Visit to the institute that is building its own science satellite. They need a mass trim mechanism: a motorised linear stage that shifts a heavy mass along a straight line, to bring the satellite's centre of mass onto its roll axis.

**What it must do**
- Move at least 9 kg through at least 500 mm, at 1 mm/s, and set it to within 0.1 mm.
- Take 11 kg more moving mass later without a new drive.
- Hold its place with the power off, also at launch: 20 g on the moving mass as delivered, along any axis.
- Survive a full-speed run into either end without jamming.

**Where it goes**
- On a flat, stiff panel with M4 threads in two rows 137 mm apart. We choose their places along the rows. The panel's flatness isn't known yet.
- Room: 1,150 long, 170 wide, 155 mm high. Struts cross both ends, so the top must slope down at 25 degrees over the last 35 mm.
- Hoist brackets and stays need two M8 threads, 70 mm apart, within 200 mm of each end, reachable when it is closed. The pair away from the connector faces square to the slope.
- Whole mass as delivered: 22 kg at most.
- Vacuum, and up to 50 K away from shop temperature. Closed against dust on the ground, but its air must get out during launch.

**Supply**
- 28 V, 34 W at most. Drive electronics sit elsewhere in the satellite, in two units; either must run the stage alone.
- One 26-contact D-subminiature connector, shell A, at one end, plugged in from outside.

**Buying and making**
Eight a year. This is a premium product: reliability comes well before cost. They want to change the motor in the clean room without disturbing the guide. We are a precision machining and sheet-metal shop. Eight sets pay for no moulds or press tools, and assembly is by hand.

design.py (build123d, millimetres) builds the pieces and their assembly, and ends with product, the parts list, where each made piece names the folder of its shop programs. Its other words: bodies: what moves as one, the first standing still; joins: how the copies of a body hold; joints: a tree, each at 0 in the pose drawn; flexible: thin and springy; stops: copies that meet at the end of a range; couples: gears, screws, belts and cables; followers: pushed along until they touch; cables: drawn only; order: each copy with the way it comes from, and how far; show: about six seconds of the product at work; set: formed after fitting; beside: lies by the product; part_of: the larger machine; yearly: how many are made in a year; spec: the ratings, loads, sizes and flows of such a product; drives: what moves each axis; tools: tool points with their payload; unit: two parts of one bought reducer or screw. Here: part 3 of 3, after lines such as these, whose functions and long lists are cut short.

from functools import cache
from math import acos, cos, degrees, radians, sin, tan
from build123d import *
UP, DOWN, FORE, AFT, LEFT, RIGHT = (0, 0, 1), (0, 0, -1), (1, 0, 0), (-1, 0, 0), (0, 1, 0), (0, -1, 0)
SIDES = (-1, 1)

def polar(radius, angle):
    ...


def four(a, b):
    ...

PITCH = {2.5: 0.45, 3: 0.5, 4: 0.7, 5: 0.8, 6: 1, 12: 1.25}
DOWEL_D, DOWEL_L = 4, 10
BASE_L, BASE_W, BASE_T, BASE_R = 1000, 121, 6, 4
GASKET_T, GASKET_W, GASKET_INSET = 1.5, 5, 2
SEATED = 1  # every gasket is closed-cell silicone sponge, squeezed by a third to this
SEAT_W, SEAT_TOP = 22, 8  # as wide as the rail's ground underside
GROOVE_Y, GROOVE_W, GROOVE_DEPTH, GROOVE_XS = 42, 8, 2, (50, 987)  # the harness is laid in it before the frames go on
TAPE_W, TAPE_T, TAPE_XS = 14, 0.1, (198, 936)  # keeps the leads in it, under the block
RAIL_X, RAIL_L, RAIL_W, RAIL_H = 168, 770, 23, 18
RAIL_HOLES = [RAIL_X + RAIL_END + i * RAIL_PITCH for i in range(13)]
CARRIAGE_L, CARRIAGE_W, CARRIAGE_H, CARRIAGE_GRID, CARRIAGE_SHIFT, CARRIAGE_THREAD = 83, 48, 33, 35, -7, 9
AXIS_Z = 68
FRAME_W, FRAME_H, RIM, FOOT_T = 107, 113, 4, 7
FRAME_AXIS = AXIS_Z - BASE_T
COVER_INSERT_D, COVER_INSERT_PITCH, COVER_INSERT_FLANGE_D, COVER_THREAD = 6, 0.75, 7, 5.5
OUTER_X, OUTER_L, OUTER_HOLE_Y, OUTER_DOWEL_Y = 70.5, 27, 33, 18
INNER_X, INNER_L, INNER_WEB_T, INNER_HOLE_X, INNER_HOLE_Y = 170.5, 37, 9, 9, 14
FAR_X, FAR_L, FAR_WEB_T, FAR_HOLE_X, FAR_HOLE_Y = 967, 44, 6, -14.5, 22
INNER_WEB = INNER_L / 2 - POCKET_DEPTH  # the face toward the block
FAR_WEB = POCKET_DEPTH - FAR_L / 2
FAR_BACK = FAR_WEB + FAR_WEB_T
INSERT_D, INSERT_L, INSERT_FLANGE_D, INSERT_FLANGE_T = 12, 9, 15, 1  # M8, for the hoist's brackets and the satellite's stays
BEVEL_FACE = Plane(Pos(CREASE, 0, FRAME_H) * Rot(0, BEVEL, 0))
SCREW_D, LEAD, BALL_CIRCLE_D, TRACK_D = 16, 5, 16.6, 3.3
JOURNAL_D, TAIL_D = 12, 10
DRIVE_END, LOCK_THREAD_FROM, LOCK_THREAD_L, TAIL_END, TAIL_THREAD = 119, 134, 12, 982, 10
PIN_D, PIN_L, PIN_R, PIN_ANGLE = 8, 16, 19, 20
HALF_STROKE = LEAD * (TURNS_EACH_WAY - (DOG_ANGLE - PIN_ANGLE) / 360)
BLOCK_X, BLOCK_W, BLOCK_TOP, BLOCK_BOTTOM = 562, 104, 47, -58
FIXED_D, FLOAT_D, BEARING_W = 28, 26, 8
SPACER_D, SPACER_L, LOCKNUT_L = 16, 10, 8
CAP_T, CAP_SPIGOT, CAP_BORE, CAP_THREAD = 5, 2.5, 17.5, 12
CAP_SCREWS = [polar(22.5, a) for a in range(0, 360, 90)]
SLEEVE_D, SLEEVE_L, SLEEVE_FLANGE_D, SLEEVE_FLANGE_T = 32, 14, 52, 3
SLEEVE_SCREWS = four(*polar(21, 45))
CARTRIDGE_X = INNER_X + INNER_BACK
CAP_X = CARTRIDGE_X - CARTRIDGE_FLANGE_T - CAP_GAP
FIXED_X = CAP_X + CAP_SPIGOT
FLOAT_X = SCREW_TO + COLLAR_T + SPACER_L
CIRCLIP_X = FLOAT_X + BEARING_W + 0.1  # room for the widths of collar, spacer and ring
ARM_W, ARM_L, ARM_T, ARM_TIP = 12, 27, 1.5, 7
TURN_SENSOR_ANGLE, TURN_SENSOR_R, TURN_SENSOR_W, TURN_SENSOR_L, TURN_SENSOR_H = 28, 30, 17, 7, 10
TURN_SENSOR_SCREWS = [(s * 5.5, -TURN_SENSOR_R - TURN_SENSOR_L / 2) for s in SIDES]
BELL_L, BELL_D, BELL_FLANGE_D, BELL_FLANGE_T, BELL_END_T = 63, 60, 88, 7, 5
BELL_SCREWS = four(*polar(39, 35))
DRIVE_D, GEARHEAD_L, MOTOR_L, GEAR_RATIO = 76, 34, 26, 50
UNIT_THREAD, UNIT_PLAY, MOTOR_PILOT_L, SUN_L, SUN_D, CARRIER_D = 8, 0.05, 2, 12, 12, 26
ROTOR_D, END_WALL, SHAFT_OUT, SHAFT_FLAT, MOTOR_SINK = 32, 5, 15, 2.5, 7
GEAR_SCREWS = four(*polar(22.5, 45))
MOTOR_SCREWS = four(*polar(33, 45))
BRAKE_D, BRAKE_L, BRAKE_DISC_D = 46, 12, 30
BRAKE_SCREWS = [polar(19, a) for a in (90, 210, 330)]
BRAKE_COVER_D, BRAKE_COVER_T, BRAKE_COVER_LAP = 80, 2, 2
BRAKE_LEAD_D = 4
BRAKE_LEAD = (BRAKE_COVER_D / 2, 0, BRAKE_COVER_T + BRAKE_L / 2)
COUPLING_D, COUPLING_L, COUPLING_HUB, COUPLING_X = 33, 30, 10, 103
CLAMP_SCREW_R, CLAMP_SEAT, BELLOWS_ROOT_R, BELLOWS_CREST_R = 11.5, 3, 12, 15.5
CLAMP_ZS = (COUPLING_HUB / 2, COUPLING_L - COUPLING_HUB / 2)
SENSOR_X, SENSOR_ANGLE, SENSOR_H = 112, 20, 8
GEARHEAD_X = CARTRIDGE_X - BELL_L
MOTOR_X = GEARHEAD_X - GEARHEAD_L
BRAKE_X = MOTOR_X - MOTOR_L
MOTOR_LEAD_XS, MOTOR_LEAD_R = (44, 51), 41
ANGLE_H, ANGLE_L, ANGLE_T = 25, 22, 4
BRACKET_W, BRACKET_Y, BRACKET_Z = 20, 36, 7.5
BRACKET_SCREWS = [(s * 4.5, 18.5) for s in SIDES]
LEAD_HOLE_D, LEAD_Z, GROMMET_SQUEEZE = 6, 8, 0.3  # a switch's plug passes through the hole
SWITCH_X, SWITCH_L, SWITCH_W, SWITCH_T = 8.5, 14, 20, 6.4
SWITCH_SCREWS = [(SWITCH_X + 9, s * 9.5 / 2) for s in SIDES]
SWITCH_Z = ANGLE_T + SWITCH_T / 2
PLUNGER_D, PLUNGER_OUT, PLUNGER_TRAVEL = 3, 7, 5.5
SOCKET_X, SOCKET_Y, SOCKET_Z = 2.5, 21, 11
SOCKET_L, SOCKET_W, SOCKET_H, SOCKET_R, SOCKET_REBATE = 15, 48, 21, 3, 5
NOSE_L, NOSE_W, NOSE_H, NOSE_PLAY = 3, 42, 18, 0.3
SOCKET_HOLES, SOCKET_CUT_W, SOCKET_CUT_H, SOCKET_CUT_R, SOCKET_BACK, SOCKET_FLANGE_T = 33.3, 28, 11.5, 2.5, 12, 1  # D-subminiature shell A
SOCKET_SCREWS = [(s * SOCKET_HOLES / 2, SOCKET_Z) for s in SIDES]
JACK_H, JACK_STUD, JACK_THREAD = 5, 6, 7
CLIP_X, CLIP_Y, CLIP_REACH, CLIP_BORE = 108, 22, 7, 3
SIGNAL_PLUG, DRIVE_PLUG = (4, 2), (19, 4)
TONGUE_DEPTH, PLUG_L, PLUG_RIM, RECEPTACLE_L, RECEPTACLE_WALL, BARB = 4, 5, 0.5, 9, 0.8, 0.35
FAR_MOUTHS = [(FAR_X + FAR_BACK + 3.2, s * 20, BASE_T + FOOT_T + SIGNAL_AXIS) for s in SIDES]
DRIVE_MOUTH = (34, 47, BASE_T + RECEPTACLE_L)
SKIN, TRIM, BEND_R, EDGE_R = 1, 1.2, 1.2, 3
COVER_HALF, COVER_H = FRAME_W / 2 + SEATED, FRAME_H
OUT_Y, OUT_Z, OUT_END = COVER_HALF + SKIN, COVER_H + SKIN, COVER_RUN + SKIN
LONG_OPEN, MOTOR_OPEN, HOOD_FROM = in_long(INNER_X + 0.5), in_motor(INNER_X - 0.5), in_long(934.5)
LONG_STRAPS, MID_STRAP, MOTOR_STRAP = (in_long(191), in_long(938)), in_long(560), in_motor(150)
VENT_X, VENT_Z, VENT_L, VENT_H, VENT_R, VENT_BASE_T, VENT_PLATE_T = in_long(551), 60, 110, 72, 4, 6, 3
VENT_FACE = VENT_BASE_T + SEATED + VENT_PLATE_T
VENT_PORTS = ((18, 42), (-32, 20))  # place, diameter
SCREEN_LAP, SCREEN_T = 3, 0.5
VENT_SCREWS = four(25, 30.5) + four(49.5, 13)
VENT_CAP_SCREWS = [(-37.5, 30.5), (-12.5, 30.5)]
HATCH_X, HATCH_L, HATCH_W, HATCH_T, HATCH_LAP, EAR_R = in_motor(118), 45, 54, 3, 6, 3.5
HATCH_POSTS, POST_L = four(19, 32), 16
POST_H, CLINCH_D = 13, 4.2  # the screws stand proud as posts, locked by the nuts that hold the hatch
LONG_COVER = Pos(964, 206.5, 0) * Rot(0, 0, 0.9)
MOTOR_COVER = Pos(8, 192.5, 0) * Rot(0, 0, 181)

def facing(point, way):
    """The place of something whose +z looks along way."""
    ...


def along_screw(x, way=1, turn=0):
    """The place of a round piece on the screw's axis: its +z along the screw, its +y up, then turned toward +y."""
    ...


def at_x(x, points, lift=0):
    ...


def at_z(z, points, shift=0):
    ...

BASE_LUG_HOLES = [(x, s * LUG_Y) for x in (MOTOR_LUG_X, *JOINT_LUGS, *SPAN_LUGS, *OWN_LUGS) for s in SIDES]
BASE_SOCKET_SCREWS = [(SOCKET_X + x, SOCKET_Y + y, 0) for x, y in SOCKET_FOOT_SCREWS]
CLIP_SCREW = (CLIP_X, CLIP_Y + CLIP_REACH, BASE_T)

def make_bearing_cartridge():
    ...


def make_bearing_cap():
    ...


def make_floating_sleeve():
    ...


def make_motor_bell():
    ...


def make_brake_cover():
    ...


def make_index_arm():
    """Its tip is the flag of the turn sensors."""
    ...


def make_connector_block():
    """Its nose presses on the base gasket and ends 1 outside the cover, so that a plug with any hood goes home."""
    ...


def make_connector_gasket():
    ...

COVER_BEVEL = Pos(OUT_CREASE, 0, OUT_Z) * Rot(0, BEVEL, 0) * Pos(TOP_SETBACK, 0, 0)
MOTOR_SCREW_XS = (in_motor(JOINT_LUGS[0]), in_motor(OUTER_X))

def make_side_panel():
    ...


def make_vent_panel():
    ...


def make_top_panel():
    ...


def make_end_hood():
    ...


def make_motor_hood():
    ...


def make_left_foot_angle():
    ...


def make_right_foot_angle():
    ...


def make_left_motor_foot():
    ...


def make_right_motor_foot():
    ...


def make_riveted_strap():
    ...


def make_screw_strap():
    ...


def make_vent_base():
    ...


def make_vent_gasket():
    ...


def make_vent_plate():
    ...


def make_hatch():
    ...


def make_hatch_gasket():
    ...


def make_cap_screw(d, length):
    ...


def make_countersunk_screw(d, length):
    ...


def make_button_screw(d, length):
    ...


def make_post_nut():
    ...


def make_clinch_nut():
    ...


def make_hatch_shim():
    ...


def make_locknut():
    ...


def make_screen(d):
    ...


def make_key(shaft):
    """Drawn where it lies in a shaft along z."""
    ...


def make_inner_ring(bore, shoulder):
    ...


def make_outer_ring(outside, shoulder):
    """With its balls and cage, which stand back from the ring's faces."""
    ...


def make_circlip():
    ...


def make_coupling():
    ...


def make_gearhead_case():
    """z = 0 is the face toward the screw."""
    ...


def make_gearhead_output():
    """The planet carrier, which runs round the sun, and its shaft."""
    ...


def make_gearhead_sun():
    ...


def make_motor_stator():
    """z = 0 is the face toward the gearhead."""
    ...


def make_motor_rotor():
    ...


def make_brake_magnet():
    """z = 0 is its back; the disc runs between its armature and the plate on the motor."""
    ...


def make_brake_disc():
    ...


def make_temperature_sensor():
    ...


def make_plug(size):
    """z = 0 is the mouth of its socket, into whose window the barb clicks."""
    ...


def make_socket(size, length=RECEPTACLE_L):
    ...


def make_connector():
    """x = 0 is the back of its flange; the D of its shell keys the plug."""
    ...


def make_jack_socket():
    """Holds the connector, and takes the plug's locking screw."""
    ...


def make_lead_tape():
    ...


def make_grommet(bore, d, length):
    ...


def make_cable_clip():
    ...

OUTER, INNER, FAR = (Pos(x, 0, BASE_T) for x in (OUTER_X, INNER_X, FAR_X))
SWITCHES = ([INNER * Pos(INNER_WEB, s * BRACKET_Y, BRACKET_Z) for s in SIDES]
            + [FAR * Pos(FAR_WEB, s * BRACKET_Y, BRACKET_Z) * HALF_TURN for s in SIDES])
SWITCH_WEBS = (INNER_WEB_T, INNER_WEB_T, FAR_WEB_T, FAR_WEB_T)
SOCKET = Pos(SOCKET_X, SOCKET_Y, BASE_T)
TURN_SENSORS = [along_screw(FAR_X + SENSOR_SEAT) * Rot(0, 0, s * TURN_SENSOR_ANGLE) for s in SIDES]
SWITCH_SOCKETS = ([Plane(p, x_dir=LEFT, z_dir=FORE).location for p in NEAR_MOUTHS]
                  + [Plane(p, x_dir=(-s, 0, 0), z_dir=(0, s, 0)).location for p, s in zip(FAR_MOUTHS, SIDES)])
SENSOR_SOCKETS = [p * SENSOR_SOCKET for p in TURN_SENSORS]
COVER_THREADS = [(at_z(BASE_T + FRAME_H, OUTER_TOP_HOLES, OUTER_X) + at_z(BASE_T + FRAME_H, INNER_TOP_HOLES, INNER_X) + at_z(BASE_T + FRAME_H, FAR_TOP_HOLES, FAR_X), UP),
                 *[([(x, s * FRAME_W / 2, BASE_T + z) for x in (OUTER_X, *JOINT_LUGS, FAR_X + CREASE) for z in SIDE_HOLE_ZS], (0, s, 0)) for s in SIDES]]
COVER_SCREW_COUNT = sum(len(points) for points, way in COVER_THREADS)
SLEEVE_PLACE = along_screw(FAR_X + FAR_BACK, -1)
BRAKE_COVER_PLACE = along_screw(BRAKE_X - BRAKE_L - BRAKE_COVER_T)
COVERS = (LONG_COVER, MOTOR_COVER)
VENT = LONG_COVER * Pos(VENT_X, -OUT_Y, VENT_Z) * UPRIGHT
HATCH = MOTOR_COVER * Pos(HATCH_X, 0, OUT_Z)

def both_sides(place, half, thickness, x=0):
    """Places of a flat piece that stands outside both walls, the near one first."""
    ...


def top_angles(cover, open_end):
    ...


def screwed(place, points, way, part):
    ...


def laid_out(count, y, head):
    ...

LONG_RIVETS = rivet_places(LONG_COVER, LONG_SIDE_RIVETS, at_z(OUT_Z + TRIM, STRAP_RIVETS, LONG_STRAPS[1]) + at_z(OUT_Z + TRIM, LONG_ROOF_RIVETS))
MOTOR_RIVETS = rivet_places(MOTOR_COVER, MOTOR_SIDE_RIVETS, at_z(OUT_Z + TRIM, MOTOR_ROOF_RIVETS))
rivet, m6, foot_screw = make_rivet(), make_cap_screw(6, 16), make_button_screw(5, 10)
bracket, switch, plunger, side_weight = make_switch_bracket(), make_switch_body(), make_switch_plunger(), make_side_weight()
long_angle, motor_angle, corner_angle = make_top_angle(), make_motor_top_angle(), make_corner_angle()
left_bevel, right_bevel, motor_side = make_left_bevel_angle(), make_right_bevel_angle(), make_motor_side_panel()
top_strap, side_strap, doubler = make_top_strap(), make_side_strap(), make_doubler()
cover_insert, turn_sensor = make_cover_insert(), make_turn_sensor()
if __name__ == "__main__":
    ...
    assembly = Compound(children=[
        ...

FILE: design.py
        along_screw(CARTRIDGE_X) * make_bearing_cartridge(),  # Bearing cartridge-1
        *[along_screw(FIXED_X + i * BEARING_W) * make_inner_ring(JOURNAL_D, 17) for i in (1, 0)],  # Fixed inner ring
        *[along_screw(FIXED_X + i * BEARING_W) * make_outer_ring(FIXED_D, 17) for i in (1, 0)],  # Fixed outer ring
        along_screw(CAP_X) * make_bearing_cap(),  # Bearing cap-1
        *screwed(along_screw(CAP_X), at_z(-CAP_T, CAP_SCREWS), DOWN, make_cap_screw(4, 20)),  # Cap screw
        along_screw(FIXED_X - SPACER_L - LOCKNUT_L) * make_locknut(),  # Locknut-1
        SLEEVE_PLACE * make_floating_sleeve(),  # Floating sleeve-1
        *screwed(SLEEVE_PLACE, at_z(-SLEEVE_FLANGE_T, SLEEVE_SCREWS), DOWN, make_button_screw(4, 8)),  # Sleeve screw
        along_screw(FLOAT_X) * make_inner_ring(TAIL_D, 15.1),  # Floating inner ring-1
        along_screw(FLOAT_X) * make_outer_ring(FLOAT_D, 15.1),  # Floating outer ring-1
        along_screw(CIRCLIP_X) * make_circlip(),  # Circlip-1
        along_screw(TAIL_END, 1, -PIN_ANGLE) * make_index_arm(),  # Index arm-1
        along_screw(TAIL_END + ARM_T) * make_cap_screw(4, 10),  # Arm screw-1
        *[p * turn_sensor for p in TURN_SENSORS],  # Turn sensor
        *[c for p in TURN_SENSORS for c in screwed(p, at_z(TURN_SENSOR_H, TURN_SENSOR_SCREWS), UP, make_cap_screw(2.5, 16))],  # Turn sensor screw

        *[along_screw(COUPLING_X + z, 1, 180) * make_key(TAIL_D) for z in CLAMP_ZS],  # Coupling key
        along_screw(COUPLING_X) * make_coupling(),  # Coupling-1
        *screwed(along_screw(COUPLING_X), [(-CLAMP_SEAT, CLAMP_SCREW_R, z) for z in CLAMP_ZS], AFT, make_cap_screw(3, 8)),  # Coupling screw
        along_screw(GEARHEAD_X) * make_motor_bell(),  # Motor bell-1
        *screwed(INNER, at_x(INNER_WEB, BELL_SCREWS, FRAME_AXIS), FORE, make_cap_screw(4, 16)),  # Bell screw
        along_screw(GEARHEAD_X) * make_gearhead_case(),  # Gearhead case-1
        along_screw(GEARHEAD_X) * make_gearhead_output(),  # Gearhead output-1
        along_screw(MOTOR_X + MOTOR_PILOT_L + 1) * make_gearhead_sun(),  # Gearhead sun-1
        *screwed(along_screw(GEARHEAD_X), at_z(BELL_END_T, GEAR_SCREWS), UP, make_cap_screw(4, 12)),  # Gearhead screw
        along_screw(MOTOR_X) * make_motor_stator(),  # Motor stator-1
        along_screw(MOTOR_X) * make_motor_rotor(),  # Motor rotor-1
        *screwed(along_screw(BRAKE_X), at_z(MOTOR_SINK, MOTOR_SCREWS), DOWN, make_cap_screw(3, 25)),  # Motor screw
        along_screw(BRAKE_X - BRAKE_L) * make_brake_magnet(),  # Brake magnet-1
        along_screw(BRAKE_X - BRAKE_L) * make_brake_disc(),  # Brake disc-1
        BRAKE_COVER_PLACE * make_brake_cover(),  # Brake cover-1
        *screwed(BRAKE_COVER_PLACE, at_z(0, BRAKE_SCREWS), DOWN, make_cap_screw(3, 20)),  # Brake screw
        along_screw(SENSOR_X, 1, -SENSOR_ANGLE) * make_temperature_sensor(),  # Temperature sensor-1

        *[p * bracket for p in SWITCHES],  # Switch bracket
        *[p * switch for p in SWITCHES],  # Switch body
        *[p * plunger for p in SWITCHES],  # Switch plunger
        *[c for p in SWITCHES for c in screwed(p, at_z(ANGLE_T + SWITCH_T, SWITCH_SCREWS), UP, make_cap_screw(2.5, 10))],  # Switch screw
        *[c for p in SWITCHES for c in screwed(p, at_x(ANGLE_T, BRACKET_SCREWS), FORE, make_cap_screw(3, 10))],  # Bracket screw
        *[p * facing((-web, 0, LEAD_Z), AFT) * make_grommet(1.2, LEAD_HOLE_D, ANGLE_T + INNER_WEB_T) for p, web in zip(SWITCHES, SWITCH_WEBS)],  # Switch grommet
        BRAKE_COVER_PLACE * facing(BRAKE_LEAD, FORE) * make_grommet(2, BRAKE_LEAD_D, 2 * BRAKE_COVER_T),  # Brake grommet-1
        *[p * make_socket(SIGNAL_PLUG) for p in SWITCH_SOCKETS],  # Signal socket
        *[p * make_plug(SIGNAL_PLUG) for p in SWITCH_SOCKETS + SENSOR_SOCKETS],  # Signal plug
        Pos(DRIVE_MOUTH) * make_socket(DRIVE_PLUG),  # Drive socket-1
        Pos(DRIVE_MOUTH) * make_plug(DRIVE_PLUG),  # Drive plug-1
        SOCKET * make_connector_block(),  # Connector block-1
        SOCKET * Pos(NOSE_L - GASKET_T, 0, 0) * make_connector_gasket(),  # Connector gasket-1
        SOCKET * make_connector(),  # Connector-1
        *screwed(SOCKET, at_x(-SOCKET_FLANGE_T, SOCKET_SCREWS), AFT, make_jack_socket()),  # Jack socket
        *screwed(Pos(0, 0, 0), BASE_SOCKET_SCREWS, DOWN, make_countersunk_screw(3, 10)),  # Connector block screw
        Pos(TAPE_XS[0], GROOVE_Y, BASE_T) * make_lead_tape(),  # Lead tape-1
        Pos(CLIP_X, CLIP_Y, BASE_T) * make_cable_clip(),  # Cable clip-1
        Pos(CLIP_SCREW) * Pos(0, 0, 2) * make_cap_screw(3, 6),  # Clip screw-1

        LONG_COVER * Pos(0, 0, COVER_H) * make_top_panel(),  # Top panel-1
        both_sides(LONG_COVER, COVER_HALF, SKIN)[0] * make_vent_panel(),  # Vent panel-1
        both_sides(LONG_COVER, COVER_HALF, SKIN)[1] * make_side_panel(),  # Side panel-1
        LONG_COVER * make_end_hood(),  # End hood-1
        MOTOR_COVER * make_motor_hood(),  # Motor hood-1
        *[p * motor_side for p in both_sides(MOTOR_COVER, COVER_HALF, SKIN)],  # Motor side panel
        *[p * long_angle for p in top_angles(LONG_COVER, LONG_OPEN)],  # Top angle
        *[p * motor_angle for p in top_angles(MOTOR_COVER, MOTOR_OPEN)],  # Motor top angle
        *[c * COVER_BEVEL * Pos(0, OUT_Y, 0) * left_bevel for c in COVERS],  # Left bevel angle
        *[c * COVER_BEVEL * Pos(0, -OUT_Y, 0) * right_bevel for c in COVERS],  # Right bevel angle
        *[c * Pos(OUT_END, s * OUT_Y, 0) * Rot(0, 0, 45 * (s - 1)) * corner_angle for c in COVERS for s in SIDES],  # Corner angle
        LONG_COVER * Pos(0, OUT_Y, 0) * make_left_foot_angle(),  # Left foot angle-1
        LONG_COVER * Pos(0, -OUT_Y, 0) * make_right_foot_angle(),  # Right foot angle-1
        MOTOR_COVER * Pos(0, OUT_Y, 0) * make_left_motor_foot(),  # Left motor foot-1
        MOTOR_COVER * Pos(0, -OUT_Y, 0) * make_right_motor_foot(),  # Right motor foot-1
        *[c * Pos(x, 0, OUT_Z) * top_strap for c, x in ((LONG_COVER, LONG_STRAPS[0]), (LONG_COVER, MID_STRAP), (MOTOR_COVER, MOTOR_STRAP))],  # Top strap
        LONG_COVER * Pos(LONG_STRAPS[1], 0, OUT_Z) * make_riveted_strap(),  # Riveted strap-1
        MOTOR_COVER * Pos(MOTOR_SCREW_XS[1], 0, OUT_Z) * make_screw_strap(),  # Screw strap-1
        *[p * side_strap for x in LONG_STRAPS for p in both_sides(LONG_COVER, OUT_Y, TRIM, x)],  # Side strap
        *[p * side_strap for p in both_sides(MOTOR_COVER, OUT_Y, TRIM, MOTOR_STRAP)],  # Side strap
        *[p * doubler for p in both_sides(MOTOR_COVER, OUT_Y, TRIM, MOTOR_SCREW_XS[1])],  # Doubler
        *[c for row in LONG_RIVETS + MOTOR_RIVETS for c in screwed(*row, rivet)],  # Rivet
        VENT * make_vent_base(),  # Vent base-1
        VENT * Pos(VENT_PORTS[0][0], 0, VENT_BASE_T - SCREEN_T) * make_screen(VENT_PORTS[0][1]),  # Large screen-1
        VENT * Pos(VENT_PORTS[1][0], 0, VENT_BASE_T - SCREEN_T) * make_screen(VENT_PORTS[1][1]),  # Small screen-1
        VENT * Pos(0, 0, VENT_BASE_T) * make_vent_gasket(),  # Vent gasket-1
        VENT * Pos(0, 0, VENT_BASE_T + SEATED) * make_vent_plate(),  # Vent plate-1
        *screwed(VENT, at_z(VENT_FACE, VENT_SCREWS), UP, make_countersunk_screw(3, 8)),  # Vent screw
        *screwed(VENT, at_z(VENT_FACE, VENT_CAP_SCREWS), UP, make_cap_screw(3, 8)),  # Vent cap screw
        HATCH * make_hatch_gasket(),  # Hatch gasket-1
        *screwed(HATCH, at_z(-SKIN, HATCH_POSTS), DOWN, make_clinch_nut()),  # Clinch nut
        *screwed(HATCH, at_z(0, HATCH_POSTS), UP, make_hatch_shim()),  # Hatch shim
        HATCH * Pos(0, 0, SEATED) * make_hatch(),  # Hatch-1
        *screwed(HATCH, at_z(POST_H, HATCH_POSTS), UP, make_cap_screw(3, POST_L)),  # Post screw
        *screwed(HATCH, at_z(SEATED + HATCH_T, HATCH_POSTS), UP, make_post_nut()),  # Post nut
        *[p * make_button_screw(4, 8) for p in laid_out(COVER_SCREW_COUNT, -30, 2.2)],  # Cover screw
        *[p * make_cap_screw(4, 16) for p in laid_out(len(BASE_LUG_HOLES), 18, 4)],  # Mounting screw
    ])


# ---------------------------------------------------------------- product

def copies(name, last, first=1):
    return [f"{name}-{i}" for i in range(first, last + 1)]


def made(material, finish, *names):
    return {name: {"folder": name.lower().replace(" ", "_"), "material": material, "finish": finish} for name in names}


def standard(size, *names):
    return {name: {"bought": size, "finish": "stainless steel"} for name in names}


def thread(d, start, end, male=False, pitch=None):
    return {"male": male, "d": d, "pitch": pitch or PITCH[d], "from": list(start), "to": list(end)}


def tapped(d, points, z0, z1):
    return [thread(d, (x, y, z0), (x, y, z1)) for x, y in points]


def unit(name, finish, grams, threads=None):
    return {"bought": name, "finish": finish, "grams": grams, **({"threads": threads} if threads else {})}


def put(names, way=None, travel=20, cover=None):
    """One step of the order; with cover, way is in that cover's frame."""
    step = {"put": [names] if isinstance(names, str) else names}
    if way is None:
        return step
    way = Vector(way).rotate(Axis.Z, cover.orientation.Z) if cover else Vector(way)
    return {**step, "from": [round(v, 6) for v in way], "travel": travel}


def group(name, steps, way=None, travel=20):
    return [{"group": name, "steps": steps}, put("@" + name, way, travel)]

def rivet_steps(rows, first):
    steps = []
    for cover, points, way in rows:
        if points:
            steps.append(put(copies("Rivet", first + len(points) - 1, first), way, 10, cover))
            first += len(points)
    return steps


GREASE = "PFPE vacuum grease"
BALL_SCREW = f"ground ball screw 16 x 5, right hand, with preloaded flanged nut and machined ends, {GREASE}"
GEARHEAD = "planetary gearbox 50:1, diameter 76, vacuum grade"
MOTOR = "stepper motor 1.8 degrees, 28 V 0.5 A, two sets of windings, diameter 76, vacuum grade"
BRAKE = "power-off brake 0.2 N m, two coils of 28 V 5 W of which either lifts it, vacuum grade"
FIXED_BEARING = f"angular contact ball bearing 7001 AC, 12 x 28 x 8, 25 degrees, of a pair matched back to back with light preload, stainless, {GREASE}"
FLOATING_BEARING = f"deep-groove ball bearing 6000, 10 x 26 x 8, stainless, {GREASE}"
SWITCH = "sealed plunger limit switch 28 V 1 A, 5 overtravel, with leads"
SILICONE = "#a8481f rubber"
LAUNCH = 2000
LONG_RIVET_COUNT = sum(len(points) for cover, points, way in LONG_RIVETS)
FAR_INSERT_WAY = tuple(BEVEL_FACE.z_dir)
LOOSE_SCREWS = copies("Cover screw", COVER_SCREW_COUNT) + copies("Mounting screw", len(BASE_LUG_HOLES))

LONG_COVER_STEPS = [
    put("Top panel-1"), put(copies("Top strap", 2), UP), put("Top angle-1", UP), put("Top angle-2", UP), put("End hood-1", DOWN),
    put("Vent panel-1", DOWN), put("Side panel-1", DOWN), put("Riveted strap-1", UP),
    put("Corner angle-1", FORE, 20, LONG_COVER), put("Corner angle-2", FORE, 20, LONG_COVER),
    put(["Left bevel angle-1", "Right bevel angle-1"], FAR_INSERT_WAY, 20, LONG_COVER),
    put("Right foot angle-1", RIGHT, 20, LONG_COVER), put(["Side strap-1", "Side strap-3"], RIGHT, 20, LONG_COVER),
    put("Left foot angle-1", LEFT, 20, LONG_COVER), put(["Side strap-2", "Side strap-4"], LEFT, 20, LONG_COVER),
    *rivet_steps(LONG_RIVETS, 1),
    *[put(names, RIGHT, 20, LONG_COVER) for names in ("Vent base-1", ["Large screen-1", "Small screen-1"], "Vent gasket-1", "Vent plate-1",
                                                      copies("Vent screw", 8), copies("Vent cap screw", 2))],
]
MOTOR_COVER_STEPS = [
    put("Motor hood-1"), put(copies("Clinch nut", 4), DOWN), put(["Top strap-3", "Screw strap-1"], UP),
    put("Motor top angle-1", UP), put("Motor top angle-2", UP),
    *[step for i, way in ((1, RIGHT), (2, LEFT))
      for step in group(f"motor side {i}", [put(f"Motor side panel-{i}"), put(f"Doubler-{i}", way, 20, MOTOR_COVER)], DOWN)],
    put("Corner angle-3", FORE, 20, MOTOR_COVER), put("Corner angle-4", FORE, 20, MOTOR_COVER),
    put(["Left bevel angle-2", "Right bevel angle-2"], FAR_INSERT_WAY, 20, MOTOR_COVER),
    put("Right motor foot-1", RIGHT, 20, MOTOR_COVER), put("Side strap-5", RIGHT, 20, MOTOR_COVER),
    put("Left motor foot-1", LEFT, 20, MOTOR_COVER), put("Side strap-6", LEFT, 20, MOTOR_COVER),
    *rivet_steps(MOTOR_RIVETS, LONG_RIVET_COUNT + 1),
    put("Hatch gasket-1", UP), put(copies("Hatch shim", 4), UP), put("Hatch-1", UP), put(copies("Post nut", 4), UP), put(copies("Post screw", 4), UP),
]


def switch_steps(i, way):
    """The switch's plug is passed through the web, and the slit grommet is put round the lead from behind."""
    return [*group(f"switch {i}", [put(f"Switch bracket-{i}"), put([f"Switch body-{i}", f"Switch plunger-{i}"], UP),
                                   put(copies("Switch screw", 2 * i, 2 * i - 1), UP)], way, 45),
            put(copies("Bracket screw", 2 * i, 2 * i - 1), way, 30), put(f"Switch grommet-{i}", -Vector(way), 15)]


def frame_steps(name, steps, way, travel):
    """A bearing frame goes over the screw's end 5 above the base, and is then set down on its dowels."""
    return [{"group": name, "steps": steps}, {"put": ["@" + name], "path": [[0, 0, DOWEL_L - BASE_T + 1], [v * travel for v in way]]}]


def plug_step(name, socket):
    return put(name, Plane(socket).z_dir, TONGUE_DEPTH + 0.5)


def cable(d, finish, *points):
    return {"d": d, "finish": finish, "through": [["frame", [round(v, 2) for v in point], [round(v, 3) for v in way]] for point, way in points]}


def harness():
    """The base's harness, from the connector to its sockets and plugs, and the lead of each part to its plug."""
    pair = 1.2
    back, mouth, socket_z = SOCKET_X + SOCKET_BACK, SOCKET_X + SOCKET_L + 1, BASE_T + SOCKET_Z
    lanes = [GROOVE_Y + (i - 2.5) * pair for i in range(6)]
    groove_z, clip_z, lead_z = BASE_T - GROOVE_DEPTH + pair / 2, BASE_T + 1 + CLIP_BORE / 2, BASE_T + BRACKET_Z + LEAD_Z
    near_web, far_web, far_back = INNER_X + INNER_WEB, FAR_X + FAR_WEB, FAR_X + FAR_BACK
    rise_x, bend = GROOVE_XS[1] + 0.6, 4

    def behind(socket, z, way):
        """A point on a socket's axis; way is 1 where the lead runs out of the plug, -1 where it runs in."""
        return (socket * Pos(0, 0, z)).position, Plane(socket).z_dir * way

    def home(i):
        """Along the groove, under the outer frame, and up into the connector."""
        y, pin_y = lanes[i], SOCKET_Y - 10 + 2.3 * i
        return [((OUTER_X + OUTER_L / 2 + 2, y, groove_z), AFT), ((OUTER_X - OUTER_L / 2, y, groove_z), AFT), ((GROOVE_XS[0] - 2, y - 2, BASE_T + 2), (-1, -0.7, 0.5)),
                ((mouth + 2, pin_y, socket_z), AFT), ((back, pin_y, socket_z), AFT)]

    def through_clip(i):
        y = CLIP_Y + (i - 0.5) * pair
        return [((CLIP_X + 4, y, clip_z), AFT), ((CLIP_X - 4, y, clip_z), AFT), ((CLIP_X - 13, lanes[i] - 1.5, clip_z - 0.5), (-1, 0.8, -0.3)), *home(i)]

    def down_slot(i):
        z = BASE_T + FOOT_T + 1 + (i - 2) * (pair + 0.1)
        return [((rise_x, lanes[i] - bend, z), LEFT), ((rise_x, lanes[i], z - bend), DOWN), ((rise_x, lanes[i], groove_z + bend), DOWN),
                ((rise_x - bend, lanes[i], groove_z), AFT), ((INNER_X, lanes[i], groove_z), AFT), *home(i)]

    def round_drive(x, r, angles):
        turn = 90 if angles[1] > angles[0] else -90
        return [((x, polar(r, a)[0], AXIS_Z + polar(r, a)[1]), (0, *polar(1, a + turn))) for a in angles]

    def drive_plug(dx):
        return (DRIVE_MOUTH[0] + dx, DRIVE_MOUTH[1], DRIVE_MOUTH[2] + PLUG_L), DOWN

    near, far = SWITCH_SOCKETS[:2], SWITCH_SOCKETS[2:]
    far_z, brake_x, sensor_r = FAR_MOUTHS[0][2], BRAKE_X - BRAKE_L / 2, DRIVE_D / 2 + 1.2
    signals = [
        *[[((near_web + SWITCH_X, s * BRACKET_Y, lead_z), AFT), ((CARTRIDGE_X - 1, s * BRACKET_Y, lead_z), AFT), behind(p, PLUG_L, -1)] for s, p in zip(SIDES, near)],
        *[[((far_web - SWITCH_X, s * BRACKET_Y, lead_z), FORE), ((far_back + 1, s * BRACKET_Y, lead_z), FORE),
           ((far_back + 5, s * (BRACKET_Y - 4), lead_z - 2.5), (0, -s, -1)), behind(p, PLUG_L, -1)] for s, p in zip(SIDES, far)],
        [behind(near[0], -RECEPTACLE_L, -1), ((CLIP_X + 10, -25, clip_z - 1), LEFT), ((CLIP_X + 10, CLIP_Y - 7, clip_z - 1), LEFT), *through_clip(0)],
        [behind(near[1], -RECEPTACLE_L, -1), *through_clip(1)],
        [behind(far[1], -RECEPTACLE_L, -1), ((rise_x - 3.7, 7.3, far_z - 0.4), FORE), ((rise_x, 11, far_z - 0.8), LEFT), *down_slot(2)],
        [behind(far[0], -RECEPTACLE_L, -1), ((rise_x, 4, far_z + 0.7), LEFT), *down_slot(3)],
        [behind(SENSOR_SOCKETS[0], PLUG_L, 1), ((rise_x - 1, -22.5, far_z + 5.5), (0.2, 0.5, -0.8)), ((rise_x, -15, far_z + 2), LEFT), *down_slot(4)],
        [behind(SENSOR_SOCKETS[1], PLUG_L, 1), ((rise_x - 1, 28, far_z + 5), (0.2, 1, -0.6)), *down_slot(5)],
    ]
    return [
        *[cable(pair, "white plastic", *way) for way in signals],
        *[cable(2.5, "grey plastic", *round_drive(x, MOTOR_LEAD_R, range(180, -1, -45)), drive_plug(dx)) for x, dx in zip(MOTOR_LEAD_XS, (-2, 2))],
        cable(2, "grey plastic", ((brake_x, BRAKE_D / 2, AXIS_Z), LEFT), ((brake_x, BRAKE_COVER_D / 2 + 1.5, AXIS_Z), LEFT), ((brake_x, 48.5, 61), DOWN), drive_plug(-6)),
        cable(1.6, "grey plastic", ((SENSOR_X - 6, -polar(35, SENSOR_ANGLE)[1], AXIS_Z + polar(35, SENSOR_ANGLE)[0]), AFT),
              ((GEARHEAD_X + 1, polar(sensor_r, 118)[0], AXIS_Z + polar(sensor_r, 118)[1]), (-1, -0.7, -0.3)),
              *round_drive(GEARHEAD_X - 5, sensor_r, range(135, 301, 33)), ((OUTER_X + 8, 33, 41), AFT), ((OUTER_X - 16, 40, 36), (-1, 0.5, -0.4)), drive_plug(7)),
        cable(3.6, "grey plastic", ((DRIVE_MOUTH[0], DRIVE_MOUTH[1] - DRIVE_PLUG[1] / 2 - RECEPTACLE_WALL, BASE_T + 3), RIGHT),
              ((mouth, SOCKET_Y + 8, socket_z), AFT), ((back, SOCKET_Y + 8, socket_z), AFT)),
    ]


product = {
    "name": "Mass trim mechanism",
    "yearly": 8,
    "pieces": {
        **made("aluminium 6061-T6", "aluminium", "Baseplate", "Outer frame", "Inner frame", "Far frame", "Brake cover", "Vent base", "Vent plate", "Connector block"),
        **made("aluminium 6061-T6", "black anodised aluminium", "Motor bell"),
        **made("aluminium 6063-T6", "aluminium", "Switch bracket"),
        **made("foam", SILICONE, "Base gasket", "Outer top gasket", "Inner top gasket", "Far top gasket", "Outer side gasket", "Inner side gasket",
               "Far side gasket", "Vent gasket", "Hatch gasket", "Connector gasket"),
        **made("stainless steel 304", "stainless steel", "Core", "Top weight", "Side weight", "Front weight", "Rear weight"),
        **made("stainless steel 430", "stainless steel", "Index arm"),  # ferritic, so that the sensors see it at their full range
        **made("stainless steel 420", "stainless steel", "Stop plate", "Stop collar"),
        **made("stainless steel 303", "stainless steel", "Spacer", "Bearing cartridge", "Bearing cap", "Floating sleeve"),
        **made("aluminium 5052-H32", "aluminium", "Top panel", "Vent panel", "Side panel", "End hood", "Motor hood", "Motor side panel", "Top angle",
               "Motor top angle", "Left bevel angle", "Right bevel angle", "Corner angle", "Left foot angle", "Right foot angle", "Left motor foot",
               "Right motor foot", "Top strap", "Riveted strap", "Screw strap", "Side strap", "Doubler", "Hatch"),
        **standard("ISO4762 M6x16", "Rail screw", "Carriage screw", "Side weight screw", "Top weight screw"),
        **standard("ISO4762 M6x20", "Rear weight screw"),
        **standard("ISO4762 M6x30", "Front weight screw"),
        **standard("ISO4762 M5x20", "Stop screw"),
        **standard("ISO4762 M5x30", "Flange screw"),
        **standard("ISO4762 M4x10", "Arm screw"),
        **standard("ISO4762 M4x12", "Gearhead screw"),
        **standard("ISO4762 M4x16", "Bell screw", "Mounting screw"),
        **standard("ISO4762 M4x20", "Cap screw"),
        **standard("ISO4762 M3x6", "Clip screw"),
        **standard("ISO4762 M3x8", "Coupling screw", "Vent cap screw"),
        **standard("ISO4762 M3x10", "Bracket screw"),
        **standard("ISO4762 M3x20", "Brake screw"),
        **standard("ISO4762 M3x25", "Motor screw"),
        **standard("ISO4762 M2.5x10", "Switch screw"),
        **standard("ISO4762 M2.5x16", "Turn sensor screw"),
        **standard("ISO4762 M3x16", "Post screw"),
        **standard("ISO4032 M3", "Post nut"),
        **standard("CLINCH M3", "Clinch nut"),
        **standard("ISO7380 M4x8", "Outer frame screw", "Sleeve screw", "Cover screw"),
        **standard("ISO7380 M5x10", "Frame screw"),
        **standard("ISO10642 M3x10", "Connector block screw"),
        **standard("ISO10642 M3x8", "Vent screw"),
        **standard("ISO2338 4x10", "Dowel"),
        "Rivet": {**unit("solid rivet 2 x 3.5, universal head, aluminium", "aluminium", 0.05), "material": "aluminium 5052-H32", "set": True},
        "Rail": unit(f"profile rail size 25, 23 x 18 x 770, hardened and ground, filmed with {GREASE}", "steel", 2050),
        "Carriage": unit(f"recirculating ball carriage size 25, light preload, {GREASE}", "steel", 400,
                         tapped(6, four(CARRIAGE_GRID / 2, CARRIAGE_GRID / 2), CARRIAGE_H, CARRIAGE_H - CARRIAGE_THREAD)),
        "Ball screw": unit(BALL_SCREW, "chrome", 1100, [thread(JOURNAL_D, (0, 0, LOCK_THREAD_FROM), (0, 0, LOCK_THREAD_FROM + LOCK_THREAD_L), True, 1),
                                                        thread(4, (0, 0, TAIL_END), (0, 0, TAIL_END - TAIL_THREAD))]),
        "Ball nut": unit(BALL_SCREW, "steel", 340),
        "Stop pin": unit("hardened dowel pin ISO 8734 8 x 16", "stainless steel", 6),
        "Collar key": unit("parallel key DIN 6885 A 4 x 4 x 8", "steel", 0.9),
        "Coupling key": unit("parallel key DIN 6885 A 3 x 3 x 8", "steel", 0.5),
        "Locknut": unit("prevailing-torque bearing locknut M12 x 1", "steel", 9, [thread(JOURNAL_D, (0, 0, 0), (0, 0, LOCKNUT_L), pitch=1)]),
        "Fixed inner ring": unit(FIXED_BEARING, "steel", 7),
        "Fixed outer ring": unit(FIXED_BEARING, "steel", 15),
        "Floating inner ring": unit(FLOATING_BEARING, "stainless steel", 6),
        "Floating outer ring": unit(FLOATING_BEARING, "stainless steel", 13),
        "Circlip": {**unit("circlip DIN 471 10 x 1", "steel", 0.4), "material": "stainless spring steel 301", "flexible": True},
        "Pad insert": unit("flanged thread insert M8 in M12 x 1.25", "stainless steel", 5,
                           [thread(INSERT_D, (0, 0, -INSERT_FLANGE_T), (0, 0, -INSERT_L), True), thread(8, (0, 0, 0), (0, 0, -INSERT_L), pitch=1.25)]),
        "Cover insert": unit("flanged self-locking thread insert M4 in M6 x 0.75, stainless, dry-film coated", "blackened steel", 0.7,
                             [thread(COVER_INSERT_D, (0, 0, 0), (0, 0, -RIM), True, COVER_INSERT_PITCH), thread(4, (0, 0, SEATED), (0, 0, -RIM))]),
        # A run into the dog at full speed, with the rotor's energy, puts 8 N m on it
        "Coupling": unit("bellows coupling 33 x 30, keyed clamp hubs bored 10, 13 N m peak", "stainless steel", 90,
                         [thread(3, (0.5, CLAMP_SCREW_R, z), (8, CLAMP_SCREW_R, z)) for z in CLAMP_ZS]),
        "Gearhead case": unit(GEARHEAD, "blackened steel", 420, tapped(4, GEAR_SCREWS, 0, -UNIT_THREAD) + tapped(3, MOTOR_SCREWS, -GEARHEAD_L, UNIT_THREAD - GEARHEAD_L)),
        "Gearhead output": unit(GEARHEAD, "steel", 70),
        "Gearhead sun": unit(GEARHEAD, "steel", 8),
        "Motor stator": unit(MOTOR, "blackened steel", 340, tapped(3, BRAKE_SCREWS, -MOTOR_L, UNIT_THREAD - MOTOR_L)),
        "Motor rotor": unit(MOTOR, "steel", 90),
        "Brake magnet": unit(BRAKE, "blackened steel", 100),
        "Brake disc": unit(BRAKE, "steel", 12),
        "Temperature sensor": unit("platinum temperature sensor Pt1000 in a ceramic saddle", "white plastic", 3),
        "Switch body": unit(SWITCH, "black plastic", 4),
        "Switch plunger": unit(SWITCH, "stainless steel", 0.3),
        "Turn sensor": unit("two-wire inductive proximity sensor 28 V, range 3, with a keyed socket, vacuum grade", "black plastic", 4),
        "Signal plug": {**unit("keyed latching plug, 2 contacts of 2 A", "black plastic", 0.2), "material": "PPS-GF40"},
        "Signal socket": {**unit("keyed in-line socket, 2 contacts of 2 A", "black plastic", 0.3), "material": "PPS-GF40"},
        "Drive plug": {**unit("keyed latching plug, 16 contacts of 2 A", "black plastic", 1.6), "material": "PPS-GF40"},
        "Drive socket": {**unit("keyed right-angle socket, 16 contacts of 2 A", "black plastic", 1.8), "material": "PPS-GF40"},
        "Connector": unit("D-subminiature connector, 26 contacts of 3 A, shell A", "brass", 12),
        "Jack socket": unit("D-subminiature jack socket M3, 4.8 across flats", "stainless steel", 0.8,
                            [thread(3, (0, 0, 0), (0, 0, -JACK_STUD), True), thread(3, (0, 0, JACK_H), (0, 0, 1))]),
        "Lead tape": unit("aluminium foil tape 14 x 0.1, low-outgassing adhesive", "aluminium", 2),
        "Switch grommet": {**unit("slit sleeve grommet 1.2 x 6 x 13", "grey rubber", 0.5), "material": "silicone"},
        "Brake grommet": {**unit("sleeve grommet 2 x 4 x 4", "grey rubber", 0.1), "material": "silicone"},
        "Hatch shim": unit("shim ring DIN 988 3 x 6 x 1", "stainless steel", 0.15),
        "Cable clip": unit("loop clamp 3 mm, aluminium with a PTFE liner", "aluminium", 1),
        "Large screen": unit("sintered stainless filter disc 48 x 0.5", "blackened steel", 4),
        "Small screen": unit("sintered stainless filter disc 26 x 0.5", "blackened steel", 1.2),
    },
    "bodies": {
        "frame": ["Baseplate-1"],
        "block": ["Carriage-1", "Core-1", "Dowel-7", "Ball nut-1", "Top weight-1", "Front weight-1", "Rear weight-1", *copies("Side weight", 2), *copies("Stop plate", 2),
                  *copies("Carriage screw", 4), *copies("Stop screw", 4), *copies("Flange screw", 4), *copies("Side weight screw", 8),
                  *copies("Top weight screw", 4), *copies("Front weight screw", 6), *copies("Rear weight screw", 6)],
        "screw": ["Ball screw-1", *copies("Collar key", 2), *copies("Coupling key", 2), *copies("Stop collar", 2), *copies("Stop pin", 2), *copies("Spacer", 3), *copies("Fixed inner ring", 2),
                  "Locknut-1", "Floating inner ring-1", "Circlip-1", "Index arm-1", "Arm screw-1", "Coupling-1", *copies("Coupling screw", 2), "Gearhead output-1"],
        "rotor": ["Motor rotor-1", "Gearhead sun-1", "Brake disc-1"],
        **{f"plunger {i}": [f"Switch plunger-{i}"] for i in range(1, 5)},
    },
    "joins": [
        *[[dowel, "Baseplate-1", "press"] for dowel in copies("Dowel", 6)], ["Dowel-7", "Core-1", "press"],
        *[[nut, "Motor hood-1", "press"] for nut in copies("Clinch nut", 4)],
        *[[f"Stop pin-{i}", f"Stop collar-{i}", "press"] for i in (1, 2)],
        *[[f"Switch grommet-{i}", holder, "press"] for i in range(1, 5) for holder in (f"Switch bracket-{i}", "Inner frame-1" if i < 3 else "Far frame-1")],
        ["Brake grommet-1", "Brake cover-1", "press"],
        ["Circlip-1", "Ball screw-1", "snap"],
        *[[plug, socket, "snap"] for plug, socket in zip(copies("Signal plug", 6), copies("Signal socket", 4) + copies("Turn sensor", 2))],
        ["Drive plug-1", "Drive socket-1", "snap"],
        ["Coupling-1", "Ball screw-1", "clamp"], ["Coupling-1", "Gearhead output-1", "clamp"],
        ["Gearhead sun-1", "Motor rotor-1", "glue"], ["Brake disc-1", "Motor rotor-1", "glue"],  # on the shaft's flats, with retaining compound
        ["Temperature sensor-1", "Motor bell-1", "glue"], ["Vent base-1", "Vent panel-1", "glue"],  # epoxy
        *[[socket, "Baseplate-1", "glue"] for socket in ("Drive socket-1", *copies("Signal socket", 2))],  # staked with epoxy
        *[[socket, "Far frame-1", "glue"] for socket in copies("Signal socket", 4, 3)],
        ["Lead tape-1", "Baseplate-1", "glue"],
        # Gaskets: silicone adhesive on primer
        ["Base gasket-1", "Baseplate-1", "glue"], ["Connector gasket-1", "Connector block-1", "glue"], ["Hatch gasket-1", "Motor hood-1", "glue"],
        *[[gasket, f"{frame} frame-1", "glue"] for frame in ("Outer", "Inner", "Far") for gasket in (f"{frame} top gasket-1", *copies(f"{frame} side gasket", 2))],
        # The top angles are laid in epoxy over their whole length, and riveted
        *[[angle, skin, "glue"] for angle, side in zip(copies("Top angle", 2), ("Vent panel-1", "Side panel-1")) for skin in ("Top panel-1", "End hood-1", side)],
        *[[f"Motor top angle-{i}", skin, "glue"] for i in (1, 2) for skin in ("Motor hood-1", f"Motor side panel-{i}")],
        *[[name, "Top panel-1", "weld"] for name in copies("Top strap", 2)],
        *[[name, "Motor hood-1", "weld"] for name in ("Top strap-3", "Screw strap-1")],
        *[[f"Doubler-{i}", f"Motor side panel-{i}", "weld"] for i in (1, 2)],
    ],
    "joints": [
        {"name": "slide", "type": "slide", "on": "frame", "moves": "block", "at": [BLOCK_X, 0, SEAT_TOP + RAIL_H], "axis": FORE, "range": [-HALF_STROKE, HALF_STROKE]},
        {"name": "screw", "type": "hinge", "on": "frame", "moves": "screw", "at": [FIXED_X + BEARING_W, 0, AXIS_Z], "axis": FORE},
        {"name": "rotor", "type": "hinge", "on": "frame", "moves": "rotor", "at": [MOTOR_X - MOTOR_L / 2, 0, AXIS_Z], "axis": FORE},
        *[{"name": f"switch {i}", "type": "slide", "on": "frame", "moves": f"plunger {i}", "at": (place * Pos(SWITCH_X + SWITCH_L, 0, SWITCH_Z)).position,
           "axis": FORE if i < 3 else AFT, "range": [-PLUNGER_TRAVEL, 0]} for i, place in enumerate(SWITCHES, 1)],
    ],
    "stops": [
        {"joint": "slide", "at": -HALF_STROKE, "between": ["Stop plate-1", "Stop pin-1"]},
        {"joint": "slide", "at": HALF_STROKE, "between": ["Stop plate-2", "Stop pin-2"]},
        *[{"joint": f"switch {i}", "at": end, "between": [f"Switch plunger-{i}", f"Switch body-{i}"]} for i in range(1, 5) for end in (-PLUNGER_TRAVEL, 0)],
    ],
    "couples": [
        {"follows": "screw", "drive": "slide", "ratio": -360 / LEAD, "between": ["Ball screw-1", "Ball nut-1"], "unit": True},
        {"follows": "rotor", "drive": "screw", "ratio": GEAR_RATIO, "between": ["Gearhead sun-1", "Gearhead output-1"], "unit": True},
    ],
    "followers": [{"joint": f"switch {i}", "between": [f"Switch plunger-{i}", "Rear weight-1" if i < 3 else "Front weight-1"], "toward": 1} for i in range(1, 5)],
    # 0.05 N m at 600 rpm (0.1 at pull-out), through the gearhead at 80% and the screw at 90%
    "drives": [{"joint": "slide", "by": ["Motor stator-1", "Motor rotor-1"], "rated": 2200, "peak": 4400, "speed": 1, "brake": True}],
    "tools": [{"on": "Top weight-1", "at": [BLOCK_X, 0, AXIS_Z + BLOCK_TOP], "payload_kg": 11}],
    # Supply: the spacecraft's 28 V bus, 1.2 A, fused at 2 A in its drive electronics, through the one connector (3 A a contact); no board is on the mechanism.
    #   Motor: two sets of windings, one in use at a time, 0.5 A a phase, each on a driver of its own; two grey cables of four cores, 8 contacts.
    #     Its heat leaves through the bell, the inner frame and the baseplate.
    #   Brake: two coils, 28 V 0.2 A, each on the brake output of one driver; set whenever power is off; a grey cable of four cores, 4 contacts.
    #   Temperature sensor: 1 mA from a telemetry input; grey pair, 2 contacts.
    #     These four leads end in the drive's plug (2 A a contact), which comes out with the drive.
    #   Limit switches: two at each end, normally closed, 5 mA, each on an input that blocks steps toward its end; white pairs, each with its plug, 8 contacts.
    #   Turn sensors: 3 mA each, on counter inputs; one pulse in 5 mm checks the count of steps and shows a stall; white pairs, each with its plug, 4 contacts.
    #   Stop: the bus relay cuts drivers and brake outputs together.
    "cables": harness(),
    "order": [
        # The dowels are pressed in from above until they meet the press's table; the base then lies in a fixture that is open below
        put("Baseplate-1"), put(copies("Dowel", 6), UP), put("Base gasket-1", UP), put("Rail-1", UP), put(copies("Rail screw", len(RAIL_HOLES)), UP, 30),
        # The base's harness goes into the open groove; its far ends lie beyond the base until the far frame is on
        *group("connector", [put("Connector block-1"), put("Connector-1", AFT, 25), put(copies("Jack socket", 2), AFT)], UP, 30),
        put(copies("Connector block screw", 2), DOWN), put("Lead tape-1", UP, 5),
        # The core is pushed over until its shoulder lies on the carriage
        put("Carriage-1", FORE, 440), {"group": "core", "steps": [put("Core-1"), put("Dowel-7", AFT)]}, {"put": ["@core"], "path": [[0, -0.5, 0], [0, 0, 40]]},
        put(copies("Carriage screw", 4), UP, 70), put("Stop plate-1", AFT), put(copies("Stop screw", 4), AFT),
        put(["Ball screw-1", "Ball nut-1"], FORE, 520), put("Stop plate-2", FORE, 380),
        put("Collar key-1", (0, *polar(1, 90 - PIN_ANGLE))), put("Collar key-2", (0, *polar(1, 90 + PIN_ANGLE))),
        *group("drive stop", [put("Stop collar-1"), put("Stop pin-1", FORE)], AFT, 90), put("Spacer-1", AFT, 70),
        *group("far stop", [put("Stop collar-2"), put("Stop pin-2", AFT)], FORE, 60), put("Spacer-3", FORE, 40),
        *frame_steps("inner frame", [put("Inner frame-1"), put(copies("Pad insert", 2), UP)], AFT, 80), put(copies("Frame screw", 4), DOWN),
        *frame_steps("far frame", [put("Far frame-1"), put(copies("Pad insert", 4, 3), FAR_INSERT_WAY)], FORE, 60), put(copies("Frame screw", 8, 5), DOWN),
        put("Bearing cartridge-1", AFT, 70),
        *[put([f"Fixed inner ring-{i}", f"Fixed outer ring-{i}"], AFT, 60) for i in (1, 2)],
        put("Bearing cap-1", AFT, 40), put(copies("Cap screw", 4), AFT, 30), put("Spacer-2", AFT, 40), put("Locknut-1", AFT, 30),
        put("Floating sleeve-1", FORE, 40), put(["Floating inner ring-1", "Floating outer ring-1"], FORE, 30), put("Circlip-1", FORE),
        # With the screw in its bearings: the nut is tightened with the block at the drive end, and then the sleeve with the block at the far end
        put(copies("Flange screw", 4), FORE, 30), put(copies("Sleeve screw", 4), FORE, 30),
        put("Index arm-1", FORE), put("Arm screw-1", FORE), put(copies("Turn sensor", 2), FORE), put(copies("Turn sensor screw", 4), FORE),
        *[step for i in range(1, 5) for step in switch_steps(i, FORE if i < 3 else AFT)],
        put("Outer frame-1", UP), {"put": copies("Outer frame screw", 2), "path": [[0, 0, 12], [-OUTER_L, 0, 0], [0, 0, 110]]},
        put("Cable clip-1", UP), put("Clip screw-1", UP),
        put(["Drive socket-1", *copies("Signal socket", 2)], UP), put(copies("Signal socket", 4, 3), FORE),
        *[plug_step(f"Signal plug-{i}", socket) for i, socket in enumerate(SWITCH_SOCKETS + SENSOR_SOCKETS, 1)],
        # The coupling's screws are tightened last, through the bell's window; unplugged, the drive comes out again the way that it goes in
        put("Coupling key-2", DOWN, 10), put("Coupling-1", AFT, 20), put(copies("Coupling screw", 2), RIGHT),
        {"group": "drive", "steps": [
            put(["Motor stator-1", "Motor rotor-1"]), put(["Gearhead case-1", "Gearhead output-1", "Gearhead sun-1"], FORE), put(copies("Motor screw", 4), AFT, 30),
            put(["Brake magnet-1", "Brake disc-1"], AFT), put("Brake cover-1", AFT), put(copies("Brake screw", 3), AFT, 25), put("Brake grommet-1", LEFT),
            put("Coupling key-1", DOWN, 10), put("Motor bell-1", FORE, 30), put(copies("Gearhead screw", 4), FORE, 75), put("Temperature sensor-1", (0, *polar(1, 90 + SENSOR_ANGLE))),
        ]},
        {"put": ["@drive"], "path": [[-104, 0, 0], [0, 0, 110]]},
        put(copies("Bell screw", 4), FORE, 40), plug_step("Drive plug-1", Pos(DRIVE_MOUTH)),
        put("Side weight-1", RIGHT), put(copies("Side weight screw", 4), RIGHT), put("Side weight-2", LEFT), put(copies("Side weight screw", 8, 5), LEFT),
        put("Top weight-1", UP), put(copies("Top weight screw", 4), UP),
        {"put": ["Front weight-1"], "path": [[35, 0, 0], [0, 0, 110]]}, {"put": copies("Front weight screw", 6), "path": [[42, 0, 0], [0, 0, 110]]},
        {"put": ["Rear weight-1"], "path": [[-25, 0, 0], [0, 0, 110]]}, {"put": copies("Rear weight screw", 6), "path": [[-32, 0, 0], [0, 0, 110]]},
        put("Connector gasket-1", AFT),
        *[put([f"{frame} side gasket-{i}" for frame in ("Outer", "Inner", "Far")], way) for i, way in ((1, RIGHT), (2, LEFT))],
        put(["Outer top gasket-1", "Inner top gasket-1"], UP), put("Far top gasket-1", FAR_INSERT_WAY),
        *[put(copies("Cover insert", 8 * i + 8, 8 * i + 1), way) for i, (points, way) in enumerate(COVER_THREADS)],
        put(LOOSE_SCREWS, UP),
        *group("long cover", LONG_COVER_STEPS, UP, 130),
        *group("motor cover", MOTOR_COVER_STEPS, UP, 130),
    ],
    "beside": ["Vent panel-1", "Motor side panel-1", *LOOSE_SCREWS],
    "part_of": "science satellite",
    "show": [{"move": {"slide": HALF_STROKE - 2}, "seconds": 1.5}, {"move": {"slide": 2 - HALF_STROKE}, "seconds": 3}, {"move": {"slide": 0}, "seconds": 1.5}],
    "spec": {"grams": 18500, "volts": 28, "watts": 34,
             "loads": [{"on": "Core-1", "newtons": LAUNCH, "way": way, "at": [BLOCK_X, 0, AXIS_Z]} for way in (FORE, LEFT, DOWN)]},
}
